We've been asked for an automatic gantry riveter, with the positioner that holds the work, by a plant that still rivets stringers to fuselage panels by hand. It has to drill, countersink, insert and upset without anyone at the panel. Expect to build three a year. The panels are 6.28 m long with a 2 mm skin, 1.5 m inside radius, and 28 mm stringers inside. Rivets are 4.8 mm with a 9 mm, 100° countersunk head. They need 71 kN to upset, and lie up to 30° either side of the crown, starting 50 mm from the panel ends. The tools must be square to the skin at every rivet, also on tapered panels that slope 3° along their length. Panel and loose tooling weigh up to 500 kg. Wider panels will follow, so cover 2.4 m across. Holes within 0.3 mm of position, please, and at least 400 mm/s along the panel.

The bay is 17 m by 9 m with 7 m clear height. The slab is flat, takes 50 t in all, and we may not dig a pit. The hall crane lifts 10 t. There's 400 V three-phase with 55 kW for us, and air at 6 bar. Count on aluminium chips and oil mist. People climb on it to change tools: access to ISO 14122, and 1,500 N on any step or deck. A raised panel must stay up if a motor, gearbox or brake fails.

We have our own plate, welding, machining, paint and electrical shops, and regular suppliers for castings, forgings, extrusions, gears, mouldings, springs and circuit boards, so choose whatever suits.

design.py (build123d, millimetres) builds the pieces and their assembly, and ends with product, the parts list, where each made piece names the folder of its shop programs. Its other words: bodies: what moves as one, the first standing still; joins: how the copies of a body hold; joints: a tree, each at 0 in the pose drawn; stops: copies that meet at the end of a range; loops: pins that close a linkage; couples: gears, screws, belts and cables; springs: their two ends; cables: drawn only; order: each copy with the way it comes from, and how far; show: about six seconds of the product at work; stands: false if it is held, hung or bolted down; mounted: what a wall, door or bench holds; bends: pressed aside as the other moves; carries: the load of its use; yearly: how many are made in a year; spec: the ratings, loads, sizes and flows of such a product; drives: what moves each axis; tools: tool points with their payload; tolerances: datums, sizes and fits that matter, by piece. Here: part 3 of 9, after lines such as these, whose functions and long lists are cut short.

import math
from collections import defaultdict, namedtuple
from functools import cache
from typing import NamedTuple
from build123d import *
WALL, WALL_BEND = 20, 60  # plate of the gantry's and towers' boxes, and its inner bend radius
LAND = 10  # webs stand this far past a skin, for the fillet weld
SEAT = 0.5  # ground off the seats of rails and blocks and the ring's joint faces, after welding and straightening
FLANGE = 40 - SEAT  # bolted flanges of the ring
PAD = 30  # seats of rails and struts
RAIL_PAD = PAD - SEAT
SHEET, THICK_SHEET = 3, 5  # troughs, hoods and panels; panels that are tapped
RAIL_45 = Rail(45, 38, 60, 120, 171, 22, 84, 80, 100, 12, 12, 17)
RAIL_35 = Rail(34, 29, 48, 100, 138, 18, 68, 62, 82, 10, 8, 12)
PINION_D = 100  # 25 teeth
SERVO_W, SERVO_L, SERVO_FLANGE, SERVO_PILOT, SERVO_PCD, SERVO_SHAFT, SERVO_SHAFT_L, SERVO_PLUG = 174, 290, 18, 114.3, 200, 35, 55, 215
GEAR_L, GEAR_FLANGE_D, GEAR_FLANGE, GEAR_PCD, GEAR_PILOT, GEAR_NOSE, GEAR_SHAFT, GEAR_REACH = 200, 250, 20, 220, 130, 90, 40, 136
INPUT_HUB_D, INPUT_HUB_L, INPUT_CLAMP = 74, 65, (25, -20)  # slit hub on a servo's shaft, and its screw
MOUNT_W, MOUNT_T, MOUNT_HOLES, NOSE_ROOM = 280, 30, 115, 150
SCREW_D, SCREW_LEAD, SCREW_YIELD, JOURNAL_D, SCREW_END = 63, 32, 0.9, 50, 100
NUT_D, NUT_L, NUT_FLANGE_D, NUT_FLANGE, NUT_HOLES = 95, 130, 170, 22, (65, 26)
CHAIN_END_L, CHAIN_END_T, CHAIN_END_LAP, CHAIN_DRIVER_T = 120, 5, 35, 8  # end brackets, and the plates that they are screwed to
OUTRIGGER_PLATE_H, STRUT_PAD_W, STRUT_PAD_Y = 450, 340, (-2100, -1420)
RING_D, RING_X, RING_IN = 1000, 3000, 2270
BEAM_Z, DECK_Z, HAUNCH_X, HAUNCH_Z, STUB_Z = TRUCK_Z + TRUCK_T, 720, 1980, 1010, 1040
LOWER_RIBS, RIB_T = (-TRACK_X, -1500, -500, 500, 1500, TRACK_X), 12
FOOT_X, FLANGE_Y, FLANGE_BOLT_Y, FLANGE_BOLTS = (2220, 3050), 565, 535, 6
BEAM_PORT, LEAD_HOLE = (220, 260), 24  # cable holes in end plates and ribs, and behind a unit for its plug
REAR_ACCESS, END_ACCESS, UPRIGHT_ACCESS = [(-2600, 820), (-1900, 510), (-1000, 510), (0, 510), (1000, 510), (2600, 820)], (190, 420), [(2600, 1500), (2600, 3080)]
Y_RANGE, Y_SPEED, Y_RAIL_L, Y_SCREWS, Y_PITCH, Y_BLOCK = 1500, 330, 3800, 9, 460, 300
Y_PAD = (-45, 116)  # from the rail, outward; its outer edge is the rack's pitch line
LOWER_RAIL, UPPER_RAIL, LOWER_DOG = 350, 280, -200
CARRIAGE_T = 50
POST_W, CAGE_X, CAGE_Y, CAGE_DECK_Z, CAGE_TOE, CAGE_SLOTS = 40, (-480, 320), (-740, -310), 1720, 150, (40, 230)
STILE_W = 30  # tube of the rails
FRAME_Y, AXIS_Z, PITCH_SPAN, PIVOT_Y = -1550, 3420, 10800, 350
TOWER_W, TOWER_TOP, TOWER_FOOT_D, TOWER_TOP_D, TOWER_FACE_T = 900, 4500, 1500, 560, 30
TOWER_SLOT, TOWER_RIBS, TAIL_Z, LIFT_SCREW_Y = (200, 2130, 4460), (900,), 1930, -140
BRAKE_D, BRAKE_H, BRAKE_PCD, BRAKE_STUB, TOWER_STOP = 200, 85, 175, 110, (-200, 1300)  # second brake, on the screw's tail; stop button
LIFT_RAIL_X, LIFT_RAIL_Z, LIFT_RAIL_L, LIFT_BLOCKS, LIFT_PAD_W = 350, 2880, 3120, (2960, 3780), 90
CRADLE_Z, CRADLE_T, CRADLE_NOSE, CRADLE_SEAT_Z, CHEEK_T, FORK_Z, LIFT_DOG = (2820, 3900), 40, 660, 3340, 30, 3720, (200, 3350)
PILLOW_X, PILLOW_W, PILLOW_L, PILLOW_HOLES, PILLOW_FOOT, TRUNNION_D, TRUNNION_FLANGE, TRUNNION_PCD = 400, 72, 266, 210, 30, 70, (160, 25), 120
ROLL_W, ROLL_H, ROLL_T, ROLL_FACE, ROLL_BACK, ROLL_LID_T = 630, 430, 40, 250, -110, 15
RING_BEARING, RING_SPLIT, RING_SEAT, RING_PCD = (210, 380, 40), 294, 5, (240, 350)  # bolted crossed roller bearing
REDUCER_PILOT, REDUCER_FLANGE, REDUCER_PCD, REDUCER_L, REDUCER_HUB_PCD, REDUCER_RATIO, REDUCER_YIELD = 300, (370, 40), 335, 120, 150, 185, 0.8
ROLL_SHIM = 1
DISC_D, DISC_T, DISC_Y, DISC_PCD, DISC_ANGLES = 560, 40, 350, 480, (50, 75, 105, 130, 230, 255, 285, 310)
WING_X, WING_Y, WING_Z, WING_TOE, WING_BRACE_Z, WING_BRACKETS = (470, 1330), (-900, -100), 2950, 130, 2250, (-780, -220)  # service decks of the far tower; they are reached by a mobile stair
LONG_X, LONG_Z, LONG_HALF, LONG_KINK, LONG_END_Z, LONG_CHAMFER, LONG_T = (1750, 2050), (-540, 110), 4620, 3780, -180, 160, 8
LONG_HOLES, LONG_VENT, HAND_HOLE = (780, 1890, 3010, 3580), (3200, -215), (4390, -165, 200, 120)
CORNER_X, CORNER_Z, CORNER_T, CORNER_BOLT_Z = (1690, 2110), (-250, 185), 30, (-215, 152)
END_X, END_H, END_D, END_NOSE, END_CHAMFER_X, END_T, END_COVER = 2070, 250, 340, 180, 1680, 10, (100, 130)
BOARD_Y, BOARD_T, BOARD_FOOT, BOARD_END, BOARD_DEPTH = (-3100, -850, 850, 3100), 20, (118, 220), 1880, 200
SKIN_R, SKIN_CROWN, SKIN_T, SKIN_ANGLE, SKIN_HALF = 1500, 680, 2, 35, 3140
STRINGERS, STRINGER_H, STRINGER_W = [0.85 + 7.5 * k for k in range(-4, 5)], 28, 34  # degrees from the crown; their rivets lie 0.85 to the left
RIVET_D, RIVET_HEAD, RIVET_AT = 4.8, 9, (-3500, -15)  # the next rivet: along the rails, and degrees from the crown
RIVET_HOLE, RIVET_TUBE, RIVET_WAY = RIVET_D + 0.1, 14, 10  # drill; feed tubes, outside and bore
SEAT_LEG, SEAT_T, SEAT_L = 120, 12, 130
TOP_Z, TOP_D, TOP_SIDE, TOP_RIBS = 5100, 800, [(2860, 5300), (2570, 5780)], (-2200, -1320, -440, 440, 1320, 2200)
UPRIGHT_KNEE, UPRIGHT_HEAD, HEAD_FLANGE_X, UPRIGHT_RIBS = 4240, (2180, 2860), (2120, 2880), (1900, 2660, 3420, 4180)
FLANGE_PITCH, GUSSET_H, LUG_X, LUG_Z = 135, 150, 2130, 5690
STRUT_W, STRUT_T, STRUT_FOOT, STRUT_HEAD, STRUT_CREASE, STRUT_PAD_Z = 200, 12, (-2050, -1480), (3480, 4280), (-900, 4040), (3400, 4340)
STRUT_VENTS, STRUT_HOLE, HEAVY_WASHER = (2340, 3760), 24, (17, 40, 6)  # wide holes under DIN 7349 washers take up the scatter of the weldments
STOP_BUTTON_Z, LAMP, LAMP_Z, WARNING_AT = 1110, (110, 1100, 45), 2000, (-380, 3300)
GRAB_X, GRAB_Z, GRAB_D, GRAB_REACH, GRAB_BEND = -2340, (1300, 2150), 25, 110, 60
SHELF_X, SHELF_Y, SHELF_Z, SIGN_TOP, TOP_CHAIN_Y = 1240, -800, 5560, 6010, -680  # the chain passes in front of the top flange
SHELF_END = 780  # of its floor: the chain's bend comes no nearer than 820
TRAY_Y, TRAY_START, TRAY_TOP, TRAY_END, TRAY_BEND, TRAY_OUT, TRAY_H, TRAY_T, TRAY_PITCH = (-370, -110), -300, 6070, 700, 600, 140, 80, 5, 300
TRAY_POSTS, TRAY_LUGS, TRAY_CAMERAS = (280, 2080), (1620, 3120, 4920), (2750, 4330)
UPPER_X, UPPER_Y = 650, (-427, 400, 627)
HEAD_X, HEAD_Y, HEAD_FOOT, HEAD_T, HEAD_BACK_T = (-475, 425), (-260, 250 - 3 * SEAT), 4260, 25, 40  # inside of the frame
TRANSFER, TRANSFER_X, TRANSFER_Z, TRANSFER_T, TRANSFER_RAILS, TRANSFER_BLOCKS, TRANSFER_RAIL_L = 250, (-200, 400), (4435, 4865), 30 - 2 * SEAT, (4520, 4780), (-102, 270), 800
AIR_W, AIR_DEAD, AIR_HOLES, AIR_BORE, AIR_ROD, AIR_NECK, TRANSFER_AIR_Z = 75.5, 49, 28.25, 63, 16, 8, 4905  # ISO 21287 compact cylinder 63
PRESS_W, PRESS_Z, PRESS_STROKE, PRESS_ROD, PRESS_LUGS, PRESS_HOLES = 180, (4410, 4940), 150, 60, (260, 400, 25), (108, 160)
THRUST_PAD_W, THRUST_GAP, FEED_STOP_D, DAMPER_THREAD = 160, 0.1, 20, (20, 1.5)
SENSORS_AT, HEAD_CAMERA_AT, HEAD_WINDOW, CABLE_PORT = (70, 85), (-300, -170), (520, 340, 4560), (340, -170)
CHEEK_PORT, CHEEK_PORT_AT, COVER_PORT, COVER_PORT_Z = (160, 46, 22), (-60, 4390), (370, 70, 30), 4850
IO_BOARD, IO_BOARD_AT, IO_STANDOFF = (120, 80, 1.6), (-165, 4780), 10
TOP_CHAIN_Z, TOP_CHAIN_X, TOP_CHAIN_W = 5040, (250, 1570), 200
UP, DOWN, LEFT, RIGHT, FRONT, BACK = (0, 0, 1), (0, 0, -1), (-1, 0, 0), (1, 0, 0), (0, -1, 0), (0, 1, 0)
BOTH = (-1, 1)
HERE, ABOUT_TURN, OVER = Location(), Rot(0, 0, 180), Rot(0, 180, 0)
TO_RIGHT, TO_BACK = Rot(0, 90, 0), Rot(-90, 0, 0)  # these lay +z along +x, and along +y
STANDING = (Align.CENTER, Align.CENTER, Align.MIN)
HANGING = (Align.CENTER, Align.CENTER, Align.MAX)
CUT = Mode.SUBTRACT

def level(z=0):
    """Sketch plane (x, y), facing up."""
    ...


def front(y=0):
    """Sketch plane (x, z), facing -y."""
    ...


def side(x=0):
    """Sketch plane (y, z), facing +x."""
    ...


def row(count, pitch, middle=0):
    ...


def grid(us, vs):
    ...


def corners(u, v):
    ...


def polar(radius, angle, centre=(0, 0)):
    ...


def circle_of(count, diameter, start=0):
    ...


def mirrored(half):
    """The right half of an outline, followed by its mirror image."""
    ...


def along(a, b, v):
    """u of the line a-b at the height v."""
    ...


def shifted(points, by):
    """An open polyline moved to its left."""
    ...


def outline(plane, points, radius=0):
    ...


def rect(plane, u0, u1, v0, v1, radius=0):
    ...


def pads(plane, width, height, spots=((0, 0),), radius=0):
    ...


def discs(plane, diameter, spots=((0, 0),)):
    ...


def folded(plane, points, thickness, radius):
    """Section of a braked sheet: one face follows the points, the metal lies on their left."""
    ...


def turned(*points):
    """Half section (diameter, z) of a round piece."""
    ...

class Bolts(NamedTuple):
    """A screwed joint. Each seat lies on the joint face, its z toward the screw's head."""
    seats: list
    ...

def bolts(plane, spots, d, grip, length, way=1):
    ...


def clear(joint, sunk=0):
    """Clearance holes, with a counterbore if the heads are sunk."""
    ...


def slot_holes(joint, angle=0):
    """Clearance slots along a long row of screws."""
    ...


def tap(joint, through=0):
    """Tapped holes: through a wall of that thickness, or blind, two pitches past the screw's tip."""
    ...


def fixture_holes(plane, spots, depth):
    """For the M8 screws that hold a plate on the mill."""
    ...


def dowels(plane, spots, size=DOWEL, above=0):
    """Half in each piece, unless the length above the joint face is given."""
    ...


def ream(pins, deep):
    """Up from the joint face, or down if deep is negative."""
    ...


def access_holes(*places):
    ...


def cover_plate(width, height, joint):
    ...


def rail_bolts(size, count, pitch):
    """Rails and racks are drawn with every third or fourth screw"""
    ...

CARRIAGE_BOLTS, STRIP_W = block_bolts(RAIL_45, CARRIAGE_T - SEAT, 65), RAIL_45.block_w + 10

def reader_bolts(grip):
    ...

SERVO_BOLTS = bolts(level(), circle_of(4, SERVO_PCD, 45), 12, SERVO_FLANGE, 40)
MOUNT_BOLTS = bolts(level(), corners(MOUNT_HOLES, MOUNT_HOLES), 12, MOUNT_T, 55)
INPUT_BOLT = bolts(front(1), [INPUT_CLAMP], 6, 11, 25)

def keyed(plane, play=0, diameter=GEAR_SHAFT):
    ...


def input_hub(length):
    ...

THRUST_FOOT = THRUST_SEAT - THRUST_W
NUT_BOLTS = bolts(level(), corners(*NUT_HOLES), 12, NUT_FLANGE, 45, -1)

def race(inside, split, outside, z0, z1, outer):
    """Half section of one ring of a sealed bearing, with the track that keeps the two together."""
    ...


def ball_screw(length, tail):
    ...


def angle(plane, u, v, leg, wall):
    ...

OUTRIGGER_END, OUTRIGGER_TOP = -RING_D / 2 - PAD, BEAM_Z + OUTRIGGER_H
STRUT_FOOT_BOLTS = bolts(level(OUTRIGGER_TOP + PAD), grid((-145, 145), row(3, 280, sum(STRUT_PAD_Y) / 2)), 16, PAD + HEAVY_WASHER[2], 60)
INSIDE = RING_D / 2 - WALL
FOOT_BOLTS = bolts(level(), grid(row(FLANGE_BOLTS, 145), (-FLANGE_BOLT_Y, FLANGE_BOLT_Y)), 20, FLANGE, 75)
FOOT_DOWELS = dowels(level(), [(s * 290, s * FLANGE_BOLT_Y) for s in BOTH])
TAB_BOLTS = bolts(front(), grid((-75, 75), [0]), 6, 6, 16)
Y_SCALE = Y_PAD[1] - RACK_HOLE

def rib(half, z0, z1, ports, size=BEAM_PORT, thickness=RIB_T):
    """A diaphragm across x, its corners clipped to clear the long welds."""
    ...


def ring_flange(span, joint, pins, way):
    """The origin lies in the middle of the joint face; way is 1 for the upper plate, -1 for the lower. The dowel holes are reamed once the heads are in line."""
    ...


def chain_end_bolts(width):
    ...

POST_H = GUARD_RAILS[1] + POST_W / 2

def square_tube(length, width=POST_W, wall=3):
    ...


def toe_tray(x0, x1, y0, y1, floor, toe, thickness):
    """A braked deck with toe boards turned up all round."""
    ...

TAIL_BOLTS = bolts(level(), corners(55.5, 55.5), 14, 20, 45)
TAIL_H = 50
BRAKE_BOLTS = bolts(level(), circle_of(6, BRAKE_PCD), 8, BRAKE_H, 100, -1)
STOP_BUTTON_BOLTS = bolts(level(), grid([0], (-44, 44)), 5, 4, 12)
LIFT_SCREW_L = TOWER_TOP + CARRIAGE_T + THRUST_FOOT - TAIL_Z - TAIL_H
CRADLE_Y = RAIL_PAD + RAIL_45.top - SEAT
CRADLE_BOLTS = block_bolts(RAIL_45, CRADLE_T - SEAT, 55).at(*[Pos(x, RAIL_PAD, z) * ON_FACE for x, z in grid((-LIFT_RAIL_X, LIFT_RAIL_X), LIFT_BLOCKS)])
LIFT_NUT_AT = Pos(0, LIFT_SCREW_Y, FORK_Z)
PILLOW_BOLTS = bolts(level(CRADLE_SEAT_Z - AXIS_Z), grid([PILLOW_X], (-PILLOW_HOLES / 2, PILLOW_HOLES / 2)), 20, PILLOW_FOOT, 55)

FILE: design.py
@cache
def make_lift_screw():
    tail = TAIL_H - 8
    with BuildPart() as screw:
        add(ball_screw(LIFT_SCREW_L, tail))
        extrude(keyed(level(THRUST_FOOT - LIFT_SCREW_L - tail)), -BRAKE_STUB)
    return screw.part


@cache
def make_lift_brake_case():
    """It holds the screw itself, against 130 N m from the frame's weight, should coupling, gearbox or the servo's brake fail."""
    with BuildPart() as case:
        revolve(turned((70.2, 0), (BRAKE_D, 0), (BRAKE_D, -BRAKE_H), (70.2, -BRAKE_H), (70.2, -27.1), (151, -27.1), (151, -11.9), (70.2, -11.9)), Axis.Z)
        clear(BRAKE_BOLTS)
    return case.part


@cache
def make_lift_brake_rotor():
    """0.04 tight on the screw's tail, over its key."""
    with BuildPart() as rotor:
        extrude(discs(level(-4), 70), -60)
        extrude(discs(level(-12), 150), -15)
        extrude(keyed(level(), 0.3, GEAR_SHAFT - 0.04), -BRAKE_H, mode=CUT)
    return rotor.part


@cache
def make_tail_housing():
    with BuildPart() as housing:
        extrude(pads(level(), 143, 143, radius=16), TAIL_BOLTS.grip)
        Hole(50)
        revolve(race(JOURNAL_D, 66, 112, 8, TAIL_H - 4, True), Axis.Z)
        clear(TAIL_BOLTS)
    return housing.part


@cache
def make_tail_inner_ring():
    with BuildPart() as ring:
        revolve(race(JOURNAL_D, 66, 112, 8, TAIL_H - 4, False), Axis.Z)
    return ring.part


# ---- Cradle: the carriage of a lift

CRADLE_FACE = CRADLE_Y + CRADLE_T
CRADLE_IN = TOWER_W / 2 - CHEEK_T
FORK_W = TOWER_SLOT[0] - 20


@cache
def make_cradle_back():
    with BuildPart() as plate:
        extrude(rect(front(CRADLE_FACE), -TOWER_W / 2, TOWER_W / 2, *CRADLE_Z), CRADLE_T)
        extrude(pads(front(CRADLE_FACE), 260, 340, [(0, AXIS_Z)], 60), CRADLE_T, mode=CUT)
        extrude(pads(front(CRADLE_Y), STRIP_W, CRADLE_Z[1] - CRADLE_Z[0], grid((-LIFT_RAIL_X, LIFT_RAIL_X), [sum(CRADLE_Z) / 2])), -SEAT, mode=CUT)
        clear(CRADLE_BOLTS)
    return plate.part


@cache
def make_cradle_cheek():
    low, high = CRADLE_Z
    with BuildPart() as plate:
        extrude(outline(side(), [(CRADLE_FACE, low), (CRADLE_NOSE, low), (CRADLE_NOSE, CRADLE_SEAT_Z - PAD), (CRADLE_FACE + 70, CRADLE_SEAT_Z - PAD), (CRADLE_FACE + 30, high), (CRADLE_FACE, high)]), CHEEK_T / 2, both=True)
    return plate.part


@cache
def make_cradle_floor():
    low = CRADLE_Z[0] + LAND
    with BuildPart() as skin:
        extrude(folded(side(), [(CRADLE_FACE, low), (CRADLE_NOSE - LAND, low), (CRADLE_NOSE - LAND, low + 220)], ROLL_LID_T, 40), CRADLE_IN, both=True)
    return skin.part


@cache
def make_pillow_seat():
    with BuildPart() as plate:
        extrude(pads(level(CRADLE_SEAT_Z - AXIS_Z), TOWER_W - 2 * PILLOW_X, PILLOW_L + 20, [(PILLOW_X, 0)], 8), -PAD)
        tap(PILLOW_BOLTS, PAD)
    return plate.part


@cache
def make_nut_fork():
    nose = LIFT_SCREW_Y - 60
    with BuildPart() as plate:
        extrude(rect(level(FORK_Z), -FORK_W / 2, FORK_W / 2, nose, CRADLE_Y), CARRIAGE_T)
        extrude(pads(level(FORK_Z), NUT_D + 5, 300, [(0, LIFT_SCREW_Y + NUT_D / 2 + 2.5 - 150)], NUT_D / 2 + 2), CARRIAGE_T, mode=CUT)
        tap(NUT_BOLTS.at(LIFT_NUT_AT))
    return plate.part


@cache
def make_fork_gusset():
    low = FORK_Z + CARRIAGE_T
    with BuildPart() as plate:
        extrude(outline(side(), [(CRADLE_Y, low), (CRADLE_Y, CRADLE_Z[1]), (CRADLE_Y - 30, CRADLE_Z[1]), (LIFT_SCREW_Y - 40, low + 20), (LIFT_SCREW_Y - 40, low)]), WALL / 2, both=True)
    return plate.part


@cache
def make_pillow_housing():
    seat = CRADLE_SEAT_Z - AXIS_Z
    with BuildPart() as housing:
        extrude(pads(level(seat), PILLOW_W, PILLOW_L, [(PILLOW_X, 0)], 14), PILLOW_FOOT)
        extrude(discs(side(PILLOW_X), -2 * seat - 4), PILLOW_W / 2 - 6, both=True)
        extrude(rect(side(PILLOW_X), seat + 10, -seat - 10, seat, 0), PILLOW_W / 2 - 6, both=True)
        extrude(discs(side(PILLOW_X), 92.1), PILLOW_W, both=True, mode=CUT)
        extrude(discs(side(PILLOW_X), 100.1), 12.1, both=True, mode=CUT)
        clear(PILLOW_BOLTS)
    return housing.part


@cache
def make_pillow_inner_ring():
    with BuildPart() as ring:
        extrude(discs(side(PILLOW_X), 92), PILLOW_W / 2, both=True)
        extrude(discs(side(PILLOW_X), 100), 12, both=True)
        extrude(discs(side(PILLOW_X), TRUNNION_D), PILLOW_W, both=True, mode=CUT)
        chamfer(ring.edges().filter_by(GeomType.CIRCLE).group_by(SortBy.RADIUS)[0], 1.5)
    return ring.part


# ---- Roll unit: its round pieces have z along the roll axis, toward the frame

ROLL_PLATE_Y = ROLL_FACE - ROLL_T
RING_Z = (ROLL_FACE - RING_SEAT, ROLL_FACE - RING_SEAT + RING_BEARING[2])
HUB_Z, ROLL_MOTOR_Z = RING_Z[0] - 10, ROLL_PLATE_Y - REDUCER_L
OUTER_RING_BOLTS = bolts(level(RING_Z[0]), circle_of(8, RING_PCD[1]), 12, RING_BEARING[2] - 13, 55)
INNER_RING_BOLTS = bolts(level(RING_Z[1]), circle_of(8, RING_PCD[0]), 12, DISC_Y - RING_Z[1] - 13, 80)
REDUCER_BOLTS = bolts(level(ROLL_PLATE_Y), circle_of(8, REDUCER_PCD, 22.5), 12, REDUCER_FLANGE[1], 65, -1)
HUB_BOLTS = bolts(level(HUB_Z), circle_of(6, REDUCER_HUB_PCD), 16, 50, 75)
HUB_DOWELS = dowels(level(HUB_Z), circle_of(3, REDUCER_HUB_PCD, 30))  # alone they carry the peak torque at 200 MPa of shear
SHAFT_DOWELS = dowels(level(DISC_Y - DISC_T), circle_of(2, RING_PCD[0], 22.5), above=DISC_T - 2)  # reamed through flange and shaft together, which are then marked as a pair
FRAME_DOWELS = dowels(level(DISC_Y), circle_of(2, DISC_PCD, 90))
FRAME_BOLTS = bolts(level(DISC_Y), [polar(DISC_PCD / 2, a) for a in DISC_ANGLES], 20, PAD, 65)
ROLL_MOTOR_AT = Pos(0, 0, ROLL_MOTOR_Z) * OVER * ABOUT_TURN
TRUNNION_BOLTS = bolts(level(), circle_of(4, TRUNNION_PCD, 45), 16, TRUNNION_FLANGE[1], 55)
TRUNNION_JOURNAL = TRUNNION_D + 0.04
TRUNNION_AT = Pos(ROLL_W / 2, 0, 0) * Rot(0, 90, 0)


@cache
def make_roll_plate():
    with BuildPart() as plate:
        extrude(pads(level(ROLL_PLATE_Y), ROLL_W, ROLL_H), ROLL_T)
        extrude(discs(level(ROLL_FACE), RING_BEARING[1] + 0.2), -RING_SEAT, mode=CUT)
        extrude(discs(level(ROLL_FACE), REDUCER_PILOT), -ROLL_T, mode=CUT)
        fixture_holes(level(ROLL_PLATE_Y), corners(ROLL_W / 2 - 75, ROLL_H / 2 - 45), ROLL_T)
        tap(OUTER_RING_BOLTS, ROLL_T - RING_SEAT)
        tap(REDUCER_BOLTS, ROLL_T - RING_SEAT)
    return plate.part


@cache
def make_roll_side():
    with BuildPart() as plate:
        extrude(pads(level(), ROLL_H, ROLL_PLATE_Y - ROLL_BACK, [(0, (ROLL_PLATE_Y + ROLL_BACK) / 2)]), -ROLL_T)
        Hole(TRUNNION_D / 2)
        fixture_holes(level(), corners(ROLL_H / 2 - 45, ROLL_BACK + 30), -ROLL_T)
        tap(TRUNNION_BOLTS, ROLL_T)
    return plate.part


@cache
def make_roll_lid():
    with BuildPart() as plate:
        extrude(rect(level(), ROLL_T - ROLL_W / 2, ROLL_W / 2 - ROLL_T, ROLL_BACK, ROLL_PLATE_Y), ROLL_LID_T / 2, both=True)
        extrude(pads(level(), 260, 140, [(0, 0)], 50), ROLL_LID_T, both=True, mode=CUT)
    return plate.part


@cache
def make_trunnion():
    """Its spigot has 0.04 of play, its ground journal is tight in the bearing."""
    (flange, thick), spigot, journal = TRUNNION_FLANGE, TRUNNION_D - 0.04, TRUNNION_JOURNAL
    collar, tip = PILLOW_X - (PILLOW_W + ROLL_W) / 2, PILLOW_X + (PILLOW_W - ROLL_W) / 2 + 4
    with BuildPart() as pin:
        revolve(turned((0, -30), (spigot - 2, -30), (spigot, -29), (spigot, 0), (flange, 0), (flange, thick), (86, thick), (86, collar), (journal + 2, collar), (journal, collar + 1), (journal, tip - 1), (journal - 2, tip), (0, tip)), Axis.Z)
        clear(TRUNNION_BOLTS)
    return pin.part


@cache
def make_roll_outer_ring():
    with BuildPart() as ring:
        revolve(race(RING_BEARING[0], RING_SPLIT, RING_BEARING[1], *RING_Z, True), Axis.Z)
        clear(OUTER_RING_BOLTS, 13)
    return ring.part


@cache
def make_roll_inner_ring():
    with BuildPart() as ring:
        revolve(race(RING_BEARING[0], RING_SPLIT, RING_BEARING[1], *RING_Z, False), Axis.Z)
        tap(INNER_RING_BOLTS, RING_BEARING[2])
    return ring.part


@cache
def make_reducer_case():
    (flange, thick), back = REDUCER_FLANGE, ROLL_MOTOR_Z
    with BuildPart() as case:
        revolve(turned((SERVO_PILOT + 0.04, back), (290, back), (290, ROLL_PLATE_Y - thick), (flange, ROLL_PLATE_Y - thick), (flange, ROLL_PLATE_Y), (REDUCER_PILOT - 0.04, ROLL_PLATE_Y), (REDUCER_PILOT - 0.04, HUB_Z - 6),
                       (REDUCER_PILOT - 2, HUB_Z - 5), (240.1, HUB_Z - 5), (240.1, HUB_Z - 25), (256.1, HUB_Z - 25), (256.1, back + 39.9), (INPUT_HUB_D + 0.1, back + 39.9), (INPUT_HUB_D + 0.1, back + 4), (SERVO_PILOT + 0.04, back + 4)), Axis.Z)
        clear(REDUCER_BOLTS)
        clear(INPUT_BOLT.at(ROLL_MOTOR_AT), REDUCER_PILOT)
        tap(SERVO_BOLTS.at(ROLL_MOTOR_AT), 28)
    return case.part


@cache
def make_reducer_output():
    with BuildPart() as output:
        revolve(turned((INPUT_HUB_D + 0.1, ROLL_MOTOR_Z + 40), (256, ROLL_MOTOR_Z + 40), (256, HUB_Z - 25.1), (240, HUB_Z - 25.1), (240, HUB_Z), (0, HUB_Z), (0, ROLL_MOTOR_Z + 100.1), (INPUT_HUB_D + 0.1, ROLL_MOTOR_Z + 100.1)), Axis.Z)
        tap(HUB_BOLTS, 30)
        ream(HUB_DOWELS, -34)
    return output.part


@cache
def make_reducer_input():
    return input_hub(95)


@cache
def make_roll_shim():
    """Fitted to the measured gap, so that the reducer's bearing and the crossed roller bearing don't load each other endwise."""
    with BuildPart() as shim:
        extrude(discs(level(HUB_Z), RING_BEARING[0] - 10), ROLL_SHIM)
        extrude(discs(level(HUB_Z), 90), ROLL_SHIM, mode=CUT)
        clear(HUB_BOLTS)
        clear(HUB_DOWELS)
    return shim.part


@cache
def make_roll_shaft():
    spigot, foot, top = RING_BEARING[0] - 0.03, HUB_Z + ROLL_SHIM, DISC_Y - DISC_T
    with BuildPart() as shaft:
        revolve(turned((90, foot), (spigot - 2, foot), (spigot, foot + 1), (spigot, RING_Z[1]), (280, RING_Z[1]), (280, top), (186, top), (186, HUB_Z + HUB_BOLTS.grip), (90, HUB_Z + HUB_BOLTS.grip)), Axis.Z)
        clear(HUB_BOLTS)
        clear(INNER_RING_BOLTS)
        ream(HUB_DOWELS, HUB_BOLTS.grip)
        ream(SHAFT_DOWELS, RING_Z[1] - top)
    return shaft.part


@cache
def make_roll_flange():
    with BuildPart() as disc:
        extrude(discs(level(DISC_Y), DISC_D), -DISC_T)
        extrude(discs(level(DISC_Y), 120), -DISC_T, mode=CUT)
        fixture_holes(level(DISC_Y), circle_of(2, DISC_PCD), -DISC_T)
        clear(INNER_RING_BOLTS, 13)
        tap(FRAME_BOLTS, DISC_T)
        ream(SHAFT_DOWELS, DISC_T)
        ream(FRAME_DOWELS, -DISC_T)
    return disc.part


# ---- Service decks on both sides of the sliding tower, drawn for +x

WING_MID = sum(WING_Y) / 2
WING_BOLTS = bolts(level(WING_Z - 4), grid((WING_X[0] + 160, WING_X[1] - 160), [0]), 8, 4, 20)
WING_POSTS = grid((WING_X[0] + 60, WING_X[1] - 40), (WING_Y[0] + 40, WING_Y[1] - 40))
WING_SPAN = WING_POSTS[2][0] - WING_POSTS[0][0]


@cache
def make_wing_deck():
    with BuildPart() as deck:
        add(toe_tray(*WING_X, WING_Y[0] - WING_MID, WING_Y[1] - WING_MID, WING_Z, WING_TOE, WING_BOLTS.grip))
        clear(WING_BOLTS.at(*[Pos(0, y - WING_MID, 0) for y in WING_BRACKETS]))
    return deck.part


@cache
def make_wing_post():
    return square_tube(POST_H)


@cache
def make_wing_rail():
    return square_tube(WING_POSTS[1][1] - WING_POSTS[0][1] - POST_W, STILE_W)


@cache
def make_wing_end_rail():
    return square_tube(WING_SPAN - POST_W, STILE_W)


@cache
def make_wing_bracket():
    root, tip, top = TOWER_W / 2, WING_X[1] - 30, WING_Z - 4
    with BuildPart() as plate:
        extrude(outline(front(), [(root, WING_BRACE_Z), (root, top), (tip, top), (tip, top - 30), (root + 60, WING_BRACE_Z)]), WALL / 2, both=True)
        extrude(outline(front(), [(root + 70, WING_BRACE_Z + 120), (root + 70, top - 80), (tip - 190, top - 80)], 25), WALL, both=True, mode=CUT)
        tap(WING_BOLTS)
    return plate.part


# ---- Workpiece frame, drawn for +x and +y

END_Y = LONG_HALF + 2 * CORNER_T
LONG_SIDE = [(0, LONG_Z[0]), (LONG_KINK, LONG_Z[0]), (LONG_HALF, LONG_END_Z), (LONG_HALF, LONG_Z[1]), (0, LONG_Z[1])]
TOOLING_HOLES = grid(LONG_HOLES, [LONG_Z[0] + 55])
CORNER_BOLTS = bolts(front(LONG_HALF + CORNER_T), grid(row(5, 85, sum(CORNER_X) / 2), CORNER_BOLT_Z), 20, CORNER_T, 60, -1)
END_PLAN = [(END_X, END_Y), (END_X, END_Y + END_NOSE), (END_CHAMFER_X, END_Y + END_D)]
END_COVERS_AT = [Pos(s * END_X, END_Y + END_NOSE / 2 - END_T, 0) * Rot(0, 0, -s * 90) * TO_BACK for s in BOTH]
END_COVER_BOLTS = bolts(level(), corners(END_COVER[0] / 2 - 12, END_COVER[1] / 2 - 12), 6, SHEET, 12)
SKIN_CENTRE = (0, SKIN_CROWN - SKIN_R)
SEAT_X = LONG_X[0] + 5
BOARD_BOLTS = bolts(front(), grid(row(2, 60, SEAT_X + SEAT_L / 2), [sum(BOARD_FOOT) / 2 + 10]), 12, BOARD_T, 35, -1)
SKIN_BOLTS = Bolts([Pos(0, 0, SKIN_CENTRE[1]) * Rot(0, s * (SKIN_ANGLE - 1.5), 0) * Pos(0, 0, SKIN_R) for s in BOTH], 8, SKIN_T, 20)


@cache
def make_long_web():
    """The long beams are butt-welded from halves, as the paint shop takes 6 m"""
    with BuildPart() as plate:
        extrude(outline(side(), LONG_SIDE), LONG_T / 2, both=True)
        extrude(discs(side(), 40, TOOLING_HOLES), LONG_T, both=True, mode=CUT)
        extrude(discs(side(), LEAD_HOLE, [LONG_VENT]), LONG_T, both=True, mode=CUT)
    return plate.part


@cache
def make_long_shell():
    (inner, outer), (low, high), (y, z, length, height) = LONG_X, LONG_Z, HAND_HOLE
    with BuildPart() as skin:
        extrude(folded(front(), [(outer, low), (outer, high - LONG_CHAMFER), (outer - LONG_CHAMFER, high), (inner + LONG_T, high)], LONG_T, 20), -LONG_HALF)
        extrude(outline(side(inner), LONG_SIDE), outer - inner, mode=Mode.INTERSECT)
        extrude(discs(side(outer), 40, TOOLING_HOLES), -LONG_T, mode=CUT)
        extrude(discs(side(outer), LEAD_HOLE, [LONG_VENT]), -LONG_T, mode=CUT)
        extrude(pads(side(outer), length, height, [(y, z)], height / 2 - 1), -LONG_T, mode=CUT)
    return skin.part


@cache
def make_mirrored_long_shell():
    return mirror(make_long_shell(), Plane.XZ)


@cache
def make_long_bottom():
    with BuildPart() as skin:
        extrude(folded(side(), [(0, LONG_Z[0] + 2), (LONG_KINK, LONG_Z[0] + 2), (LONG_HALF, LONG_END_Z + 2)], LONG_T, 20), (LONG_X[1] - LONG_X[0]) / 2 - LONG_T, both=True)
    return skin.part


@cache
def make_long_rib():
    inner, outer, low, high = LONG_X[0] + LONG_T, LONG_X[1] - LONG_T, LONG_Z[0] + 2 + LONG_T, LONG_Z[1] - LONG_T
    with BuildPart() as plate:
        extrude(outline(front(), [(inner, low), (outer, low), (outer, high - LONG_CHAMFER - 5), (outer - LONG_CHAMFER - 5, high), (inner, high)]), LONG_T / 2, both=True)
        extrude(pads(front(), 140, 300, [((inner + outer) / 2, low + 260)], 60), LONG_T, both=True, mode=CUT)
    return plate.part


@cache
def make_long_flange():
    with BuildPart() as plate:
        extrude(rect(front(), *CORNER_X, *CORNER_Z, 20), CORNER_T / 2, both=True)
        tap(CORNER_BOLTS.at(Pos(0, -LONG_HALF - CORNER_T / 2, 0)), CORNER_T)
    return plate.part


@cache
def make_board_seat():
    """Its upright leg looks toward -y, where the board stands."""
    with BuildPart() as bar:
        extrude(angle(side(), 0, 0, SEAT_LEG, SEAT_T), SEAT_L / 2, both=True)
        tap(BOARD_BOLTS.at(ABOUT_TURN * Pos(-SEAT_X - SEAT_L / 2, 0, -LONG_Z[1])), SEAT_T)
    return bar.part


@cache
def make_end_lid():
    with BuildPart() as plate:
        extrude(outline(level(), mirrored(END_PLAN)), END_T / 2, both=True)
    return plate.part


@cache
def make_end_web():
    with BuildPart() as plate:
        extrude(pads(front(END_Y), 2 * END_X, END_H - 2 * END_T), -END_T)
    return plate.part

@cache
def make_end_shell():
    with BuildPart() as skin:
        extrude(folded(level(), mirrored([(END_X, END_Y + END_T), *END_PLAN[1:]]), END_T, 25), END_H / 2 - END_T, both=True)
        extrude(discs(front(END_Y + END_D), 100), END_T, mode=CUT)  # vent, in line with the flange's bore
        for place in END_COVERS_AT:
            extrude(discs(Plane(place), 60), -END_T, mode=CUT)
        tap(END_COVER_BOLTS.at(*END_COVERS_AT), END_T)
    return skin.part


@cache
def make_end_cover():
    return cover_plate(*END_COVER, END_COVER_BOLTS)


@cache
def make_end_flange():
    with BuildPart() as plate:
        extrude(rect(front(), *CORNER_X, *CORNER_Z, 20), CORNER_T / 2, both=True)
        clear(CORNER_BOLTS.at(Pos(0, -LONG_HALF - 1.5 * CORNER_T, 0)))
    return plate.part


@cache
def make_end_disc():
    with BuildPart() as disc:
        extrude(discs(level(DISC_Y), DISC_D), PAD)
        extrude(discs(level(DISC_Y), 120), PAD, mode=CUT)
        clear(FRAME_BOLTS)
        ream(FRAME_DOWELS, PAD)
    return disc.part


@cache
def make_contour_board():
    low, high = BOARD_FOOT
    with BuildPart() as board:
        with BuildSketch(front(BOARD_T / 2)) as shape:
            with Locations(SKIN_CENTRE):
                Circle(SKIN_R)
            Polygon(*mirrored([(BOARD_END, 0), (BOARD_END, high)]), align=None)
            Polygon(*mirrored([(1000, 45), (1350, 45), (LONG_X[0] - 30, low), (BOARD_END, low), (BOARD_END, SKIN_R)]), align=None, mode=Mode.INTERSECT)
            with Locations(SKIN_CENTRE):
                Circle(SKIN_R - BOARD_DEPTH, mode=CUT)
            fillet([v for v in shape.vertices() if abs(v.Y - high) < 0.1 and abs(v.X) < SKIN_R], 450)
            fillet([v for v in shape.vertices() if abs(v.Y - 45) < 0.1 and abs(v.X) < 1100], 250)
            with Locations(*[Pos(*SKIN_CENTRE) * Rot(0, 0, -a) * Pos(-3, SKIN_R) for a in STRINGERS]):
                RectangleRounded(72, 2 * STRINGER_H + 14, 12, mode=CUT)
        extrude(amount=BOARD_T)
        clear(BOARD_BOLTS.at(Pos(0, -BOARD_T / 2, 0), ABOUT_TURN * Pos(0, -BOARD_T / 2, 0)))
        tap(SKIN_BOLTS)
    return board.part


@cache
def make_panel():
    with BuildPart() as panel:
        with BuildSketch(front()):
            with Locations(SKIN_CENTRE):
                Circle(SKIN_R + SKIN_T)
                Circle(SKIN_R, mode=CUT)
            Polygon(SKIN_CENTRE, *[polar(2 * SKIN_R, 90 + s * SKIN_ANGLE, SKIN_CENTRE) for s in BOTH], align=None, mode=Mode.INTERSECT)
            with Locations(*[Pos(*SKIN_CENTRE) * Rot(0, 0, -a) * Pos(0, SKIN_R + 1) for a in STRINGERS]):
                Rectangle(SKIN_T, STRINGER_H, align=(Align.CENTER, Align.MAX))
                Rectangle(STRINGER_W, SKIN_T + 1, align=(Align.MAX, Align.MAX))
                with Locations((0, -STRINGER_H)):
                    Rectangle(12, SKIN_T, align=(Align.MIN, Align.MIN))
        extrude(amount=SKIN_HALF, both=True)
        with Locations(Pos(0, RIVET_AT[0] - FRAME_Y, SKIN_CENTRE[1]) * Rot(0, RIVET_AT[1], 0) * Pos(0, 0, SKIN_R + SKIN_T)):
            CounterSinkHole(RIVET_HOLE / 2, RIVET_HEAD / 2, 3 * SKIN_T, 100)
        clear(SKIN_BOLTS.at(*[Pos(0, y, -1) for y in BOARD_Y]).through(SKIN_T + 2, 0))
    return panel.part


# ---- Uprights, drawn for +x

UPRIGHT_Z = (STUB_Z + 2 * FLANGE, TOP_Z - 2 * FLANGE)
UPRIGHT_INNER = [(RING_IN, UPRIGHT_Z[0]), (RING_IN, UPRIGHT_KNEE), (UPRIGHT_HEAD[0], UPRIGHT_Z[1])]
UPRIGHT_OUTER = [(RING_X, UPRIGHT_Z[0]), (UPRIGHT_HEAD[1], UPRIGHT_Z[1])]
LEAN = math.degrees(math.atan2(RING_X - UPRIGHT_HEAD[1], UPRIGHT_Z[1] - UPRIGHT_Z[0]))
HEAD_MID = sum(HEAD_FLANGE_X) / 2
HEAD_JOINT_AT = Pos(HEAD_MID, 0, TOP_Z - FLANGE)
HEAD_BOLTS = bolts(level(), grid(row(FLANGE_BOLTS, FLANGE_PITCH), (-FLANGE_BOLT_Y, FLANGE_BOLT_Y)), 20, FLANGE, 75)
HEAD_DOWELS = dowels(level(), [(s * 1.5 * FLANGE_PITCH, s * (TOP_D + RING_D) / 4) for s in BOTH])
STRUT_Z, STRUT_BACK = OUTRIGGER_TOP + 2 * PAD, -RING_D / 2 - 2 * PAD
STRUT_HEAD_BOLTS = bolts(front(STRUT_BACK + PAD), grid((-145, 145), row(6, 165, sum(STRUT_PAD_Z) / 2)), 16, PAD + HEAVY_WASHER[2], 60)
STRUT_FRONT = [(STRUT_FOOT[0], STRUT_Z), STRUT_CREASE, (STRUT_BACK, STRUT_HEAD[1])]
STRUT_REAR = [(STRUT_FOOT[1], STRUT_Z), (STRUT_BACK, STRUT_HEAD[0])]
STOP_BUTTON_AT, *STRUT_VENTS_AT = (Plane((0, along(*STRUT_FRONT[:2], z), z), RIGHT, (0, STRUT_Z - STRUT_CREASE[1], STRUT_CREASE[0] - STRUT_FOOT[0])).location for z in (STOP_BUTTON_Z, *STRUT_VENTS))
LAMP_AT, WARNING_PLACE = Pos(RING_IN, 0, LAMP_Z) * Rot(0, 0, -90), Pos(RING_IN, *WARNING_AT) * Rot(0, -90, 0)
LAMP_BOLTS = bolts(front(), grid([0], row(2, LAMP[1] + 40)), 6, 4, 16)
BEACON_BOLTS = bolts(level(), grid((-46, 46), [0]), 5, 6, 12)


def outside_upright(z, out=0):
    """A place on the right upright's outer line, z along it."""
    return Pos(along(*UPRIGHT_OUTER, z), 0, z) * Rot(0, -LEAN, 0) * Pos(out, 0, 0)


@cache
def make_foot_flange():
    return ring_flange(FOOT_X, FOOT_BOLTS, FOOT_DOWELS, 1)


@cache
def make_head_flange():
    return ring_flange(HEAD_FLANGE_X, HEAD_BOLTS, HEAD_DOWELS, -1)


@cache
def make_upright_web():
    with BuildPart() as plate:
        extrude(outline(front(), [*UPRIGHT_OUTER, *[(x - LAND, z) for x, z in reversed(UPRIGHT_INNER)]]), WALL / 2, both=True)
    return plate.part


@cache
def make_upright_rear_web():
    with BuildPart() as plate:
        add(make_upright_web())
        access_holes(*[Pos(x, WALL / 2, z) * TO_BACK for x, z in UPRIGHT_ACCESS])
    return plate.part


@cache
def make_upright_inner_skin():
    foot, knee, top = UPRIGHT_INNER
    with BuildPart() as skin:
        extrude(folded(front(), [(along(knee, top, top[1] - 4), top[1] - 4), knee, foot], WALL, WALL_BEND), INSIDE, both=True)
        tap(LAMP_BOLTS.at(LAMP_AT), WALL)
        tap(BEACON_BOLTS.at(WARNING_PLACE), WALL)
        extrude(discs(side(RING_IN), LEAD_HOLE, [(0, LAMP_Z - LAMP[1] / 2 + 40), WARNING_AT]), WALL, mode=CUT)  # leads of the lamps
    return skin.part


@cache
def make_upright_outer_skin():
    slope = Plane(outside_upright(UPRIGHT_Z[0], -LAND) * side().location)
    with BuildPart() as plate:
        extrude(rect(slope, -INSIDE, INSIDE, 2, math.dist(*UPRIGHT_OUTER) - 1), -WALL)
    return plate.part


@cache
def make_upright_rib():
    inner, outer = RING_IN + WALL, round(along(*UPRIGHT_OUTER, UPRIGHT_RIBS[-1])) - LAND - WALL - 2
    with BuildPart() as plate:
        extrude(rect(level(), inner, outer, -INSIDE, INSIDE, 25), RIB_T)
        extrude(pads(level(), 300, 560, [((inner + outer) / 2, 0)], 80), RIB_T, mode=CUT)
    return plate.part


@cache
def make_grab_handle():
    with BuildPart() as handle:
        with BuildLine(side()) as path:
            FilletPolyline((0, GRAB_Z[0]), (-GRAB_REACH, GRAB_Z[0]), (-GRAB_REACH, GRAB_Z[1]), (0, GRAB_Z[1]), radius=GRAB_BEND)
        with BuildSketch(front()):
            with Locations((0, GRAB_Z[0])):
                Circle(GRAB_D / 2)
                Circle(GRAB_D / 2 - 2, mode=CUT)
        sweep(path=path.line)
    return handle.part


@cache
def make_work_lamp():
    w, h, d = LAMP
    with BuildPart() as lamp:
        extrude(pads(front(), w, h, radius=40), d)
        fillet(lamp.edges().group_by(Axis.Y)[0], 20)
        extrude(pads(front(), 50, h + 70, radius=10), LAMP_BOLTS.grip)
        slot_holes(LAMP_BOLTS, 90)
    return lamp.part


def beacon(stem, height):
    with BuildPart() as lamp:
        extrude(pads(level(), 112, 72, radius=35), BEACON_BOLTS.grip)
        extrude(discs(level(), 25), stem)
        extrude(discs(level(stem), 70), height)
        fillet(lamp.edges().sort_by(Axis.Z)[-1], 15)
        clear(BEACON_BOLTS)
    return lamp.part


@cache
def make_warning_lamp():
    return beacon(4, 80)


# ---- Struts: the origin lies on the floor under the rail


@cache
def make_strut_side():
    with BuildPart() as plate:
        extrude(outline(side(), [*STRUT_REAR, *reversed(STRUT_FRONT)]), STRUT_T / 2, both=True)
    return plate.part


@cache
def make_strut_front():
    foot, crease, top = STRUT_FRONT
    with BuildPart() as skin:
        extrude(folded(side(), [(along(crease, top, top[1] - 6), top[1] - 6), crease, (along(foot, crease, STRUT_Z + 5), STRUT_Z + 5)], STRUT_T, 40), STRUT_W / 2 - STRUT_T, both=True)
        tap(STOP_BUTTON_BOLTS.at(STOP_BUTTON_AT), STRUT_T)
        with Locations(*STRUT_VENTS_AT):
            Cylinder(LEAD_HOLE / 2, STRUT_T, align=HANGING, mode=CUT)
    return skin.part


@cache
def make_strut_rear():
    with BuildPart() as plate:
        extrude(folded(side(), [(along(*STRUT_REAR, z), z) for z in (STRUT_Z + 1, STRUT_HEAD[0] - 2)], STRUT_T, 0), STRUT_W / 2 - STRUT_T, both=True)
    return plate.part


def wide_holes(joint):
    with Locations(*joint.seats):
        Cylinder(STRUT_HOLE / 2, PAD, align=STANDING, mode=CUT)


@cache
def make_strut_foot():
    with BuildPart() as plate:
        extrude(rect(level(STRUT_Z), -STRUT_PAD_W / 2, STRUT_PAD_W / 2, *STRUT_PAD_Y, 15), -PAD)
        wide_holes(STRUT_FOOT_BOLTS)
    return plate.part


def strut_flange(y):
    return rect(front(y), -STRUT_PAD_W / 2, STRUT_PAD_W / 2, *STRUT_PAD_Z, 15)


@cache
def make_strut_head():
    with BuildPart() as plate:
        extrude(strut_flange(STRUT_BACK + PAD), PAD)
        wide_holes(STRUT_HEAD_BOLTS)
    return plate.part


@cache
def make_strut_pad():
    with BuildPart() as plate:
        extrude(strut_flange(-RING_D / 2), PAD)
        tap(STRUT_HEAD_BOLTS, PAD)
    return plate.part


@cache
def make_stop_box():
    with BuildPart() as box:
        extrude(pads(level(), 68, 68, radius=6), 53)
        extrude(pads(level(), 24, 104, radius=6), STOP_BUTTON_BOLTS.grip)
        extrude(discs(level(53), 22), -20, mode=CUT)
        clear(STOP_BUTTON_BOLTS)
    return box.part


@cache
def make_stop_button():
    with BuildPart() as button:
        revolve(turned((0, 33), (22, 33), (22, 53), (30, 53), (30, 72), (60, 76), (60, 86), (48, 92), (0, 94)), Axis.Z)
    return button.part


# ---- Top beam

TOP_IN, TOP_TOP = TOP_D / 2 - WALL, TOP_SIDE[1][1]
SHELF_BOLTS = bolts(front(-TOP_D / 2), grid(row(5, 460, (SHELF_END - SHELF_X) / 2), [SHELF_Z + 50]), 8, 6, 16)


def top_web(y):
    with BuildPart() as plate:
        extrude(outline(front(y), mirrored([(TOP_SIDE[0][0], TOP_Z + WALL), *TOP_SIDE])), WALL)
    return plate.part


@cache
def make_top_front_web():
    with BuildPart() as plate:
        add(top_web(-TOP_IN))
        tap(SHELF_BOLTS, WALL)
    return plate.part


@cache
def make_top_rear_web():
    return top_web(TOP_D / 2)


@cache
def make_top_bottom():
    with BuildPart() as plate:
        extrude(pads(level(TOP_Z), 2 * TOP_SIDE[0][0], TOP_D), WALL)
    return plate.part


@cache
def make_top_lid():
    with BuildPart() as skin:
        extrude(folded(front(), shifted(mirrored([(TOP_SIDE[0][0], TOP_Z + WALL), *TOP_SIDE]), LAND), WALL, WALL_BEND), TOP_IN, both=True)
    return skin.part


@cache
def make_top_rib():
    return rib(TOP_IN, TOP_Z + WALL, TOP_TOP - LAND - WALL, grid((-180, 180), [(TOP_Z + TOP_TOP) / 2]))


@cache
def make_top_flange():
    return ring_flange(HEAD_FLANGE_X, HEAD_BOLTS, HEAD_DOWELS, 1)


@cache
def make_flange_gusset():
    toe, heel = FLANGE_Y - LAND, TOP_D / 2
    with BuildPart() as plate:
        extrude(outline(side(), [(heel, TOP_Z), (toe, TOP_Z), (toe, TOP_Z + 25), (heel + 25, TOP_Z + GUSSET_H), (heel, TOP_Z + GUSSET_H)]), WALL / 2, both=True)
    return plate.part


@cache
def make_lifting_lug():
    with BuildPart() as plate:
        with BuildSketch(side()) as shape:
            Polygon((TOP_D / 2, LUG_Z - 70), (TOP_D / 2 + 100, LUG_Z - 45), (TOP_D / 2 + 100, LUG_Z + 45), (TOP_D / 2, LUG_Z + 70), align=None)
            fillet(shape.vertices().group_by(Axis.X)[-1], 35)
            with Locations((TOP_D / 2 + 52, LUG_Z)):
                Circle(20, mode=CUT)
        extrude(amount=WALL / 2, both=True)
    return plate.part


TOP_CHAIN_BOLTS = bolts(level(SHELF_Z), grid([-50], row(2, 120, TOP_CHAIN_Y)), 6, 8, 14)


@cache
def make_chain_shelf():
    """Its tall front is the name board, which alone runs on past the floor, in front of the chain's bend."""
    t, back = SHELF_BOLTS.grip, -TOP_D / 2
    with BuildPart() as shelf:
        extrude(folded(side(), [(SHELF_Y, SIGN_TOP), (SHELF_Y, SHELF_Z - t), (back, SHELF_Z - t), (back, SHELF_Z + 80)], t, 9), SHELF_X, both=True)
        extrude(rect(side(SHELF_END), SHELF_Y, back, SHELF_Z - t, SHELF_Z + 15), SHELF_X, mode=CUT)
        extrude(rect(side(SHELF_END), back - t, back, SHELF_Z, SHELF_Z + 80), SHELF_X, mode=CUT)
        clear(SHELF_BOLTS)
        tap(TOP_CHAIN_BOLTS, t)
    return shelf.part


# ---- Cable tray over the top beam and down the right upright

TRAY_CENTRE = (along(*UPRIGHT_OUTER, TRAY_TOP - TRAY_BEND) + (TRAY_OUT - TRAY_BEND) / math.cos(math.radians(LEAN)), TRAY_TOP - TRAY_BEND)
TRAY_MID_R = TRAY_BEND - TRAY_H / 2
TRAY_DOWN = Pos(TRAY_CENTRE[0], 0, TRAY_CENTRE[1]) * Rot(0, -LEAN, 0) * Pos(TRAY_MID_R, 0, 0)  # top of the straight run, on its middle line
TRAY_TOP_BOLTS = bolts(front(TRAY_T / 2), grid(TRAY_POSTS, [TRAY_TOP - TRAY_H / 2]), 8, TRAY_T, 16)
TRAY_DOWN_BOLTS = bolts(front(TRAY_T / 2), grid([0], [z - TRAY_CENTRE[1] for z in TRAY_LUGS]), 8, TRAY_T, 16)
CAMERA_BOLTS = bolts(front(), grid([0], (-30, 30)), 5, 5, 10, -1)
LUG_T = 12


def tray_lug(height):
    with BuildPart() as plate:
        extrude(outline(front(), [(-45, 0), (45, 0), (25, height + 25), (-25, height + 25)]), LUG_T / 2, both=True)
        tap(bolts(front(-LUG_T / 2), [(0, height)], 8, 0, 0), LUG_T)
    return plate.part


@cache
def make_tray_post():
    return tray_lug(TRAY_TOP - TRAY_H / 2 - TOP_TOP + LAND)


@cache
def make_tray_lug():
    return tray_lug(TRAY_OUT - TRAY_H / 2 + LAND)


@cache
def make_tray_top_rail():
    with BuildPart() as bar:
        extrude(rect(front(TRAY_T / 2), TRAY_START, TRAY_CENTRE[0], TRAY_TOP - TRAY_H, TRAY_TOP), TRAY_T)
        clear(TRAY_TOP_BOLTS)
    return bar.part


@cache
def make_tray_bend_rail():
    with BuildPart() as plate:
        revolve(rect(side(), -TRAY_T / 2, TRAY_T / 2, TRAY_BEND - TRAY_H, TRAY_BEND), Axis.Y, 90 - LEAN)
    return plate.part


@cache
def make_tray_down_rail():
    with BuildPart() as bar:
        extrude(pads(level(), TRAY_H, TRAY_T), TRAY_END - TRAY_CENTRE[1])
        clear(TRAY_DOWN_BOLTS)
        tap(CAMERA_BOLTS.at(*[Pos(0, TRAY_T / 2, z - TRAY_CENTRE[1]) for z in TRAY_CAMERAS]), TRAY_T)
    return bar.part


@cache
def make_tray_rung():
    with BuildPart() as bar:
        extrude(pads(front(), 40, 6), (TRAY_Y[1] - TRAY_Y[0] - TRAY_T) / 2, both=True)
    return bar.part


@cache
def make_overview_camera():
    with BuildPart() as camera:
        extrude(pads(front(), 40, 84, radius=6), -CAMERA_BOLTS.grip)
        extrude(rect(side(-12), 4, 28, -12, 12), 170)
        extrude(discs(front(90), 70, [(170, 0)]), 160)
        extrude(discs(front(-70), 56, [(170, 0)]), -14, mode=CUT)
        clear(CAMERA_BOLTS)
    return camera.part


# ---- Upper head: carriage and frame

UPPER_Z = TOP_Z - RAIL_PAD - RAIL_45.top + SEAT
HEAD_TOP = UPPER_Z - CARRIAGE_T
HEAD_OUT = (HEAD_X[0] - HEAD_T, HEAD_X[1] + HEAD_T)
HEAD_MIDDLE = sum(HEAD_X) / 2
FACING = Plane.XZ.location  # z toward the front
UPPER_DRIVE_AT = Pos(0, UPPER_RAIL + Y_PAD[1] + PINION_D / 2, HEAD_TOP) * OVER
UPPER_BLOCK_BOLTS = CARRIAGE_BOLTS.at(*[Pos(*spot, TOP_Z - RAIL_PAD) * OVER for spot in corners(Y_BLOCK, UPPER_RAIL)])
THRUST_PAD_Z, TRANSFER_RAIL_Y = HEAD_TOP + SEAT, HEAD_Y[1] + SEAT
THRUST_PAD_BOLTS = bolts(level(THRUST_PAD_Z), grid((0, TRANSFER), row(2, THRUST_PAD_W - 40)), 12, CARRIAGE_T - SEAT, 65)
UPPER_READER_AT = Pos(0, -UPPER_RAIL - Y_SCALE, UPPER_Z) * OVER
TRANSFER_Y = TRANSFER_RAIL_Y - RAIL_35.top - TRANSFER_T  # front of the transfer plate
TRANSFER_MID = (TRANSFER_Y + TRANSFER_T / 2, sum(TRANSFER_Z) / 2)
TRANSFER_RAILS_AT = [Pos(HEAD_MIDDLE, TRANSFER_RAIL_Y, z) * FACING for z in TRANSFER_RAILS]
TRANSFER_RAIL_BOLTS, FEED_RAIL_BOLTS = rail_bolts(RAIL_35, 5, 190), rail_bolts(RAIL_35, 3, 190)
TRANSFER_AIR_AT = Pos(HEAD_X[0], TRANSFER_MID[0], TRANSFER_AIR_Z) * TO_RIGHT
AIR_REAR_BOLTS = bolts(level(), corners(AIR_HOLES, AIR_HOLES), 8, HEAD_T, 40, -1)
FLOOR_BOLTS = bolts(level(HEAD_FOOT), [*grid((HEAD_X[0] - HEAD_T / 2, HEAD_X[1] + HEAD_T / 2), (-200, 160)), *grid(row(2, 500, HEAD_MIDDLE), [HEAD_Y[1] + HEAD_BACK_T / 2])], 12, HEAD_T, 45, -1)
COVER_BOLTS = bolts(front(HEAD_Y[0]), grid((HEAD_X[0] - HEAD_T / 2, HEAD_X[1] + HEAD_T / 2), (HEAD_FOOT + 60, HEAD_TOP - 60)), 6, SHEET, 12)
WINDOW_BOLTS = bolts(front(HEAD_Y[0] - SHEET), grid(row(2, HEAD_WINDOW[0] + 30, HEAD_MIDDLE), row(2, HEAD_WINDOW[1] + 30, HEAD_WINDOW[2])), 4, 6, 12)
VALVES_AT, HOPPER_AT = Pos(HEAD_OUT[0], -60, 4560) * Rot(0, 0, -90), Pos(HEAD_OUT[1], -60, 4620) * Rot(0, 0, 90)
MIST_AT, BUS_BOX_AT = Pos(HEAD_OUT[0], 140, 4420) * Rot(0, 0, -90), Pos(HEAD_X[1], -150, 4560) * Rot(0, 0, -90)
IO_AT = Pos(HEAD_X[1], *IO_BOARD_AT) * Rot(0, 0, -90) * FACING
IO_HOLES = corners(IO_BOARD[0] / 2 - 5, IO_BOARD[1] / 2 - 5)


def end_stop_at(s):
    return Pos(HEAD_OUT[s > 0], *TRANSFER_MID) * Rot(0, s * 90, 0)


@cache
def make_upper_carriage():
    near, knee, far = UPPER_Y
    with BuildPart() as plate:
        extrude(outline(level(HEAD_TOP), mirrored([(UPPER_X, near), (UPPER_X, knee), (UPPER_X - 150, far)]), 25), CARRIAGE_T)
        extrude(discs(level(HEAD_TOP), NOSE_ROOM, [tuple(UPPER_DRIVE_AT.position)[:2]]), CARRIAGE_T, mode=CUT)
        extrude(pads(level(UPPER_Z), 2 * UPPER_X, STRIP_W, grid([0], (-UPPER_RAIL, UPPER_RAIL))), -SEAT, mode=CUT)
        extrude(pads(level(HEAD_TOP), TRANSFER + PRESS_W + 10, THRUST_PAD_W + 10, [(TRANSFER / 2, 0)]), SEAT, mode=CUT)
        clear(UPPER_BLOCK_BOLTS)
        clear(THRUST_PAD_BOLTS)
        clear(reader_bolts(CARRIAGE_T).at(UPPER_READER_AT))
        tap(MOUNT_BOLTS.at(UPPER_DRIVE_AT), CARRIAGE_T)
    return plate.part


TOP_CHAIN_END_AT = Pos(TOP_CHAIN_X[0] + CHAIN_END_L / 2, TOP_CHAIN_Y, TOP_CHAIN_Z - CHAIN_END_T)


@cache
def make_upper_chain_driver():
    top, tip = TOP_CHAIN_END_AT.position.Z, TOP_CHAIN_Y - TOP_CHAIN_W / 2 - CHAIN_END_LAP
    with BuildPart() as plate:
        extrude(folded(side(TOP_CHAIN_X[0]), [(UPPER_Y[0], HEAD_TOP + 5), (UPPER_Y[0], top), (tip, top)], CHAIN_DRIVER_T, 12), CHAIN_END_L)
        tap(chain_end_bolts(TOP_CHAIN_W).at(TOP_CHAIN_END_AT), CHAIN_DRIVER_T)
    return plate.part


@cache
def make_thrust_pad():
    """The upper ram bears on it with the upset force, which so passes by the transfer's guides. It spans the whole transfer, so the ram never meets its edge."""
    with BuildPart() as pad:
        extrude(pads(level(THRUST_PAD_Z), TRANSFER + PRESS_W, THRUST_PAD_W, [(TRANSFER / 2, 0)]), PRESS_Z[1] - THRUST_PAD_Z)
        tap(THRUST_PAD_BOLTS, THRUST_PAD_Z - PRESS_Z[1])
    return pad.part


@cache
def make_head_back():
    with BuildPart() as plate:
        extrude(rect(front(HEAD_Y[1]), *HEAD_OUT, HEAD_FOOT, HEAD_TOP), -HEAD_BACK_T)
        extrude(pads(front(HEAD_Y[1]), TRANSFER_RAIL_L + 10, RAIL_35.w + 10, grid([HEAD_MIDDLE], TRANSFER_RAILS)), -SEAT, mode=CUT)
        tap(TRANSFER_RAIL_BOLTS.at(*TRANSFER_RAILS_AT))
        tap(FLOOR_BOLTS)
    return plate.part


def head_cheek(s):
    with BuildPart() as plate:
        extrude(rect(side(HEAD_X[s > 0]), *HEAD_Y, HEAD_FOOT, HEAD_TOP), s * HEAD_T)
        extrude(pads(side(HEAD_X[s > 0]), *CHEEK_PORT[:2], [CHEEK_PORT_AT], CHEEK_PORT[2]), s * HEAD_T, mode=CUT)  # hoses
        tap(FLOOR_BOLTS)
        tap(COVER_BOLTS)
        tap(bolts(level(), [(0, 0)], DAMPER_THREAD[0], 0, 0).at(end_stop_at(s)), HEAD_T)
        tap(TAB_BOLTS.at(HOPPER_AT if s > 0 else VALVES_AT))
    return plate.part


@cache
def make_head_left_cheek():
    with BuildPart() as plate:
        add(head_cheek(-1))
        clear(AIR_REAR_BOLTS.at(TRANSFER_AIR_AT))
        tap(TAB_BOLTS.at(MIST_AT))
    return plate.part


@cache
def make_head_right_cheek():
    with BuildPart() as plate:
        add(head_cheek(1))
        tap(bolts(level(), IO_HOLES, 3, 0, 6).at(IO_AT))
        tap(TAB_BOLTS.at(BUS_BOX_AT))
    return plate.part
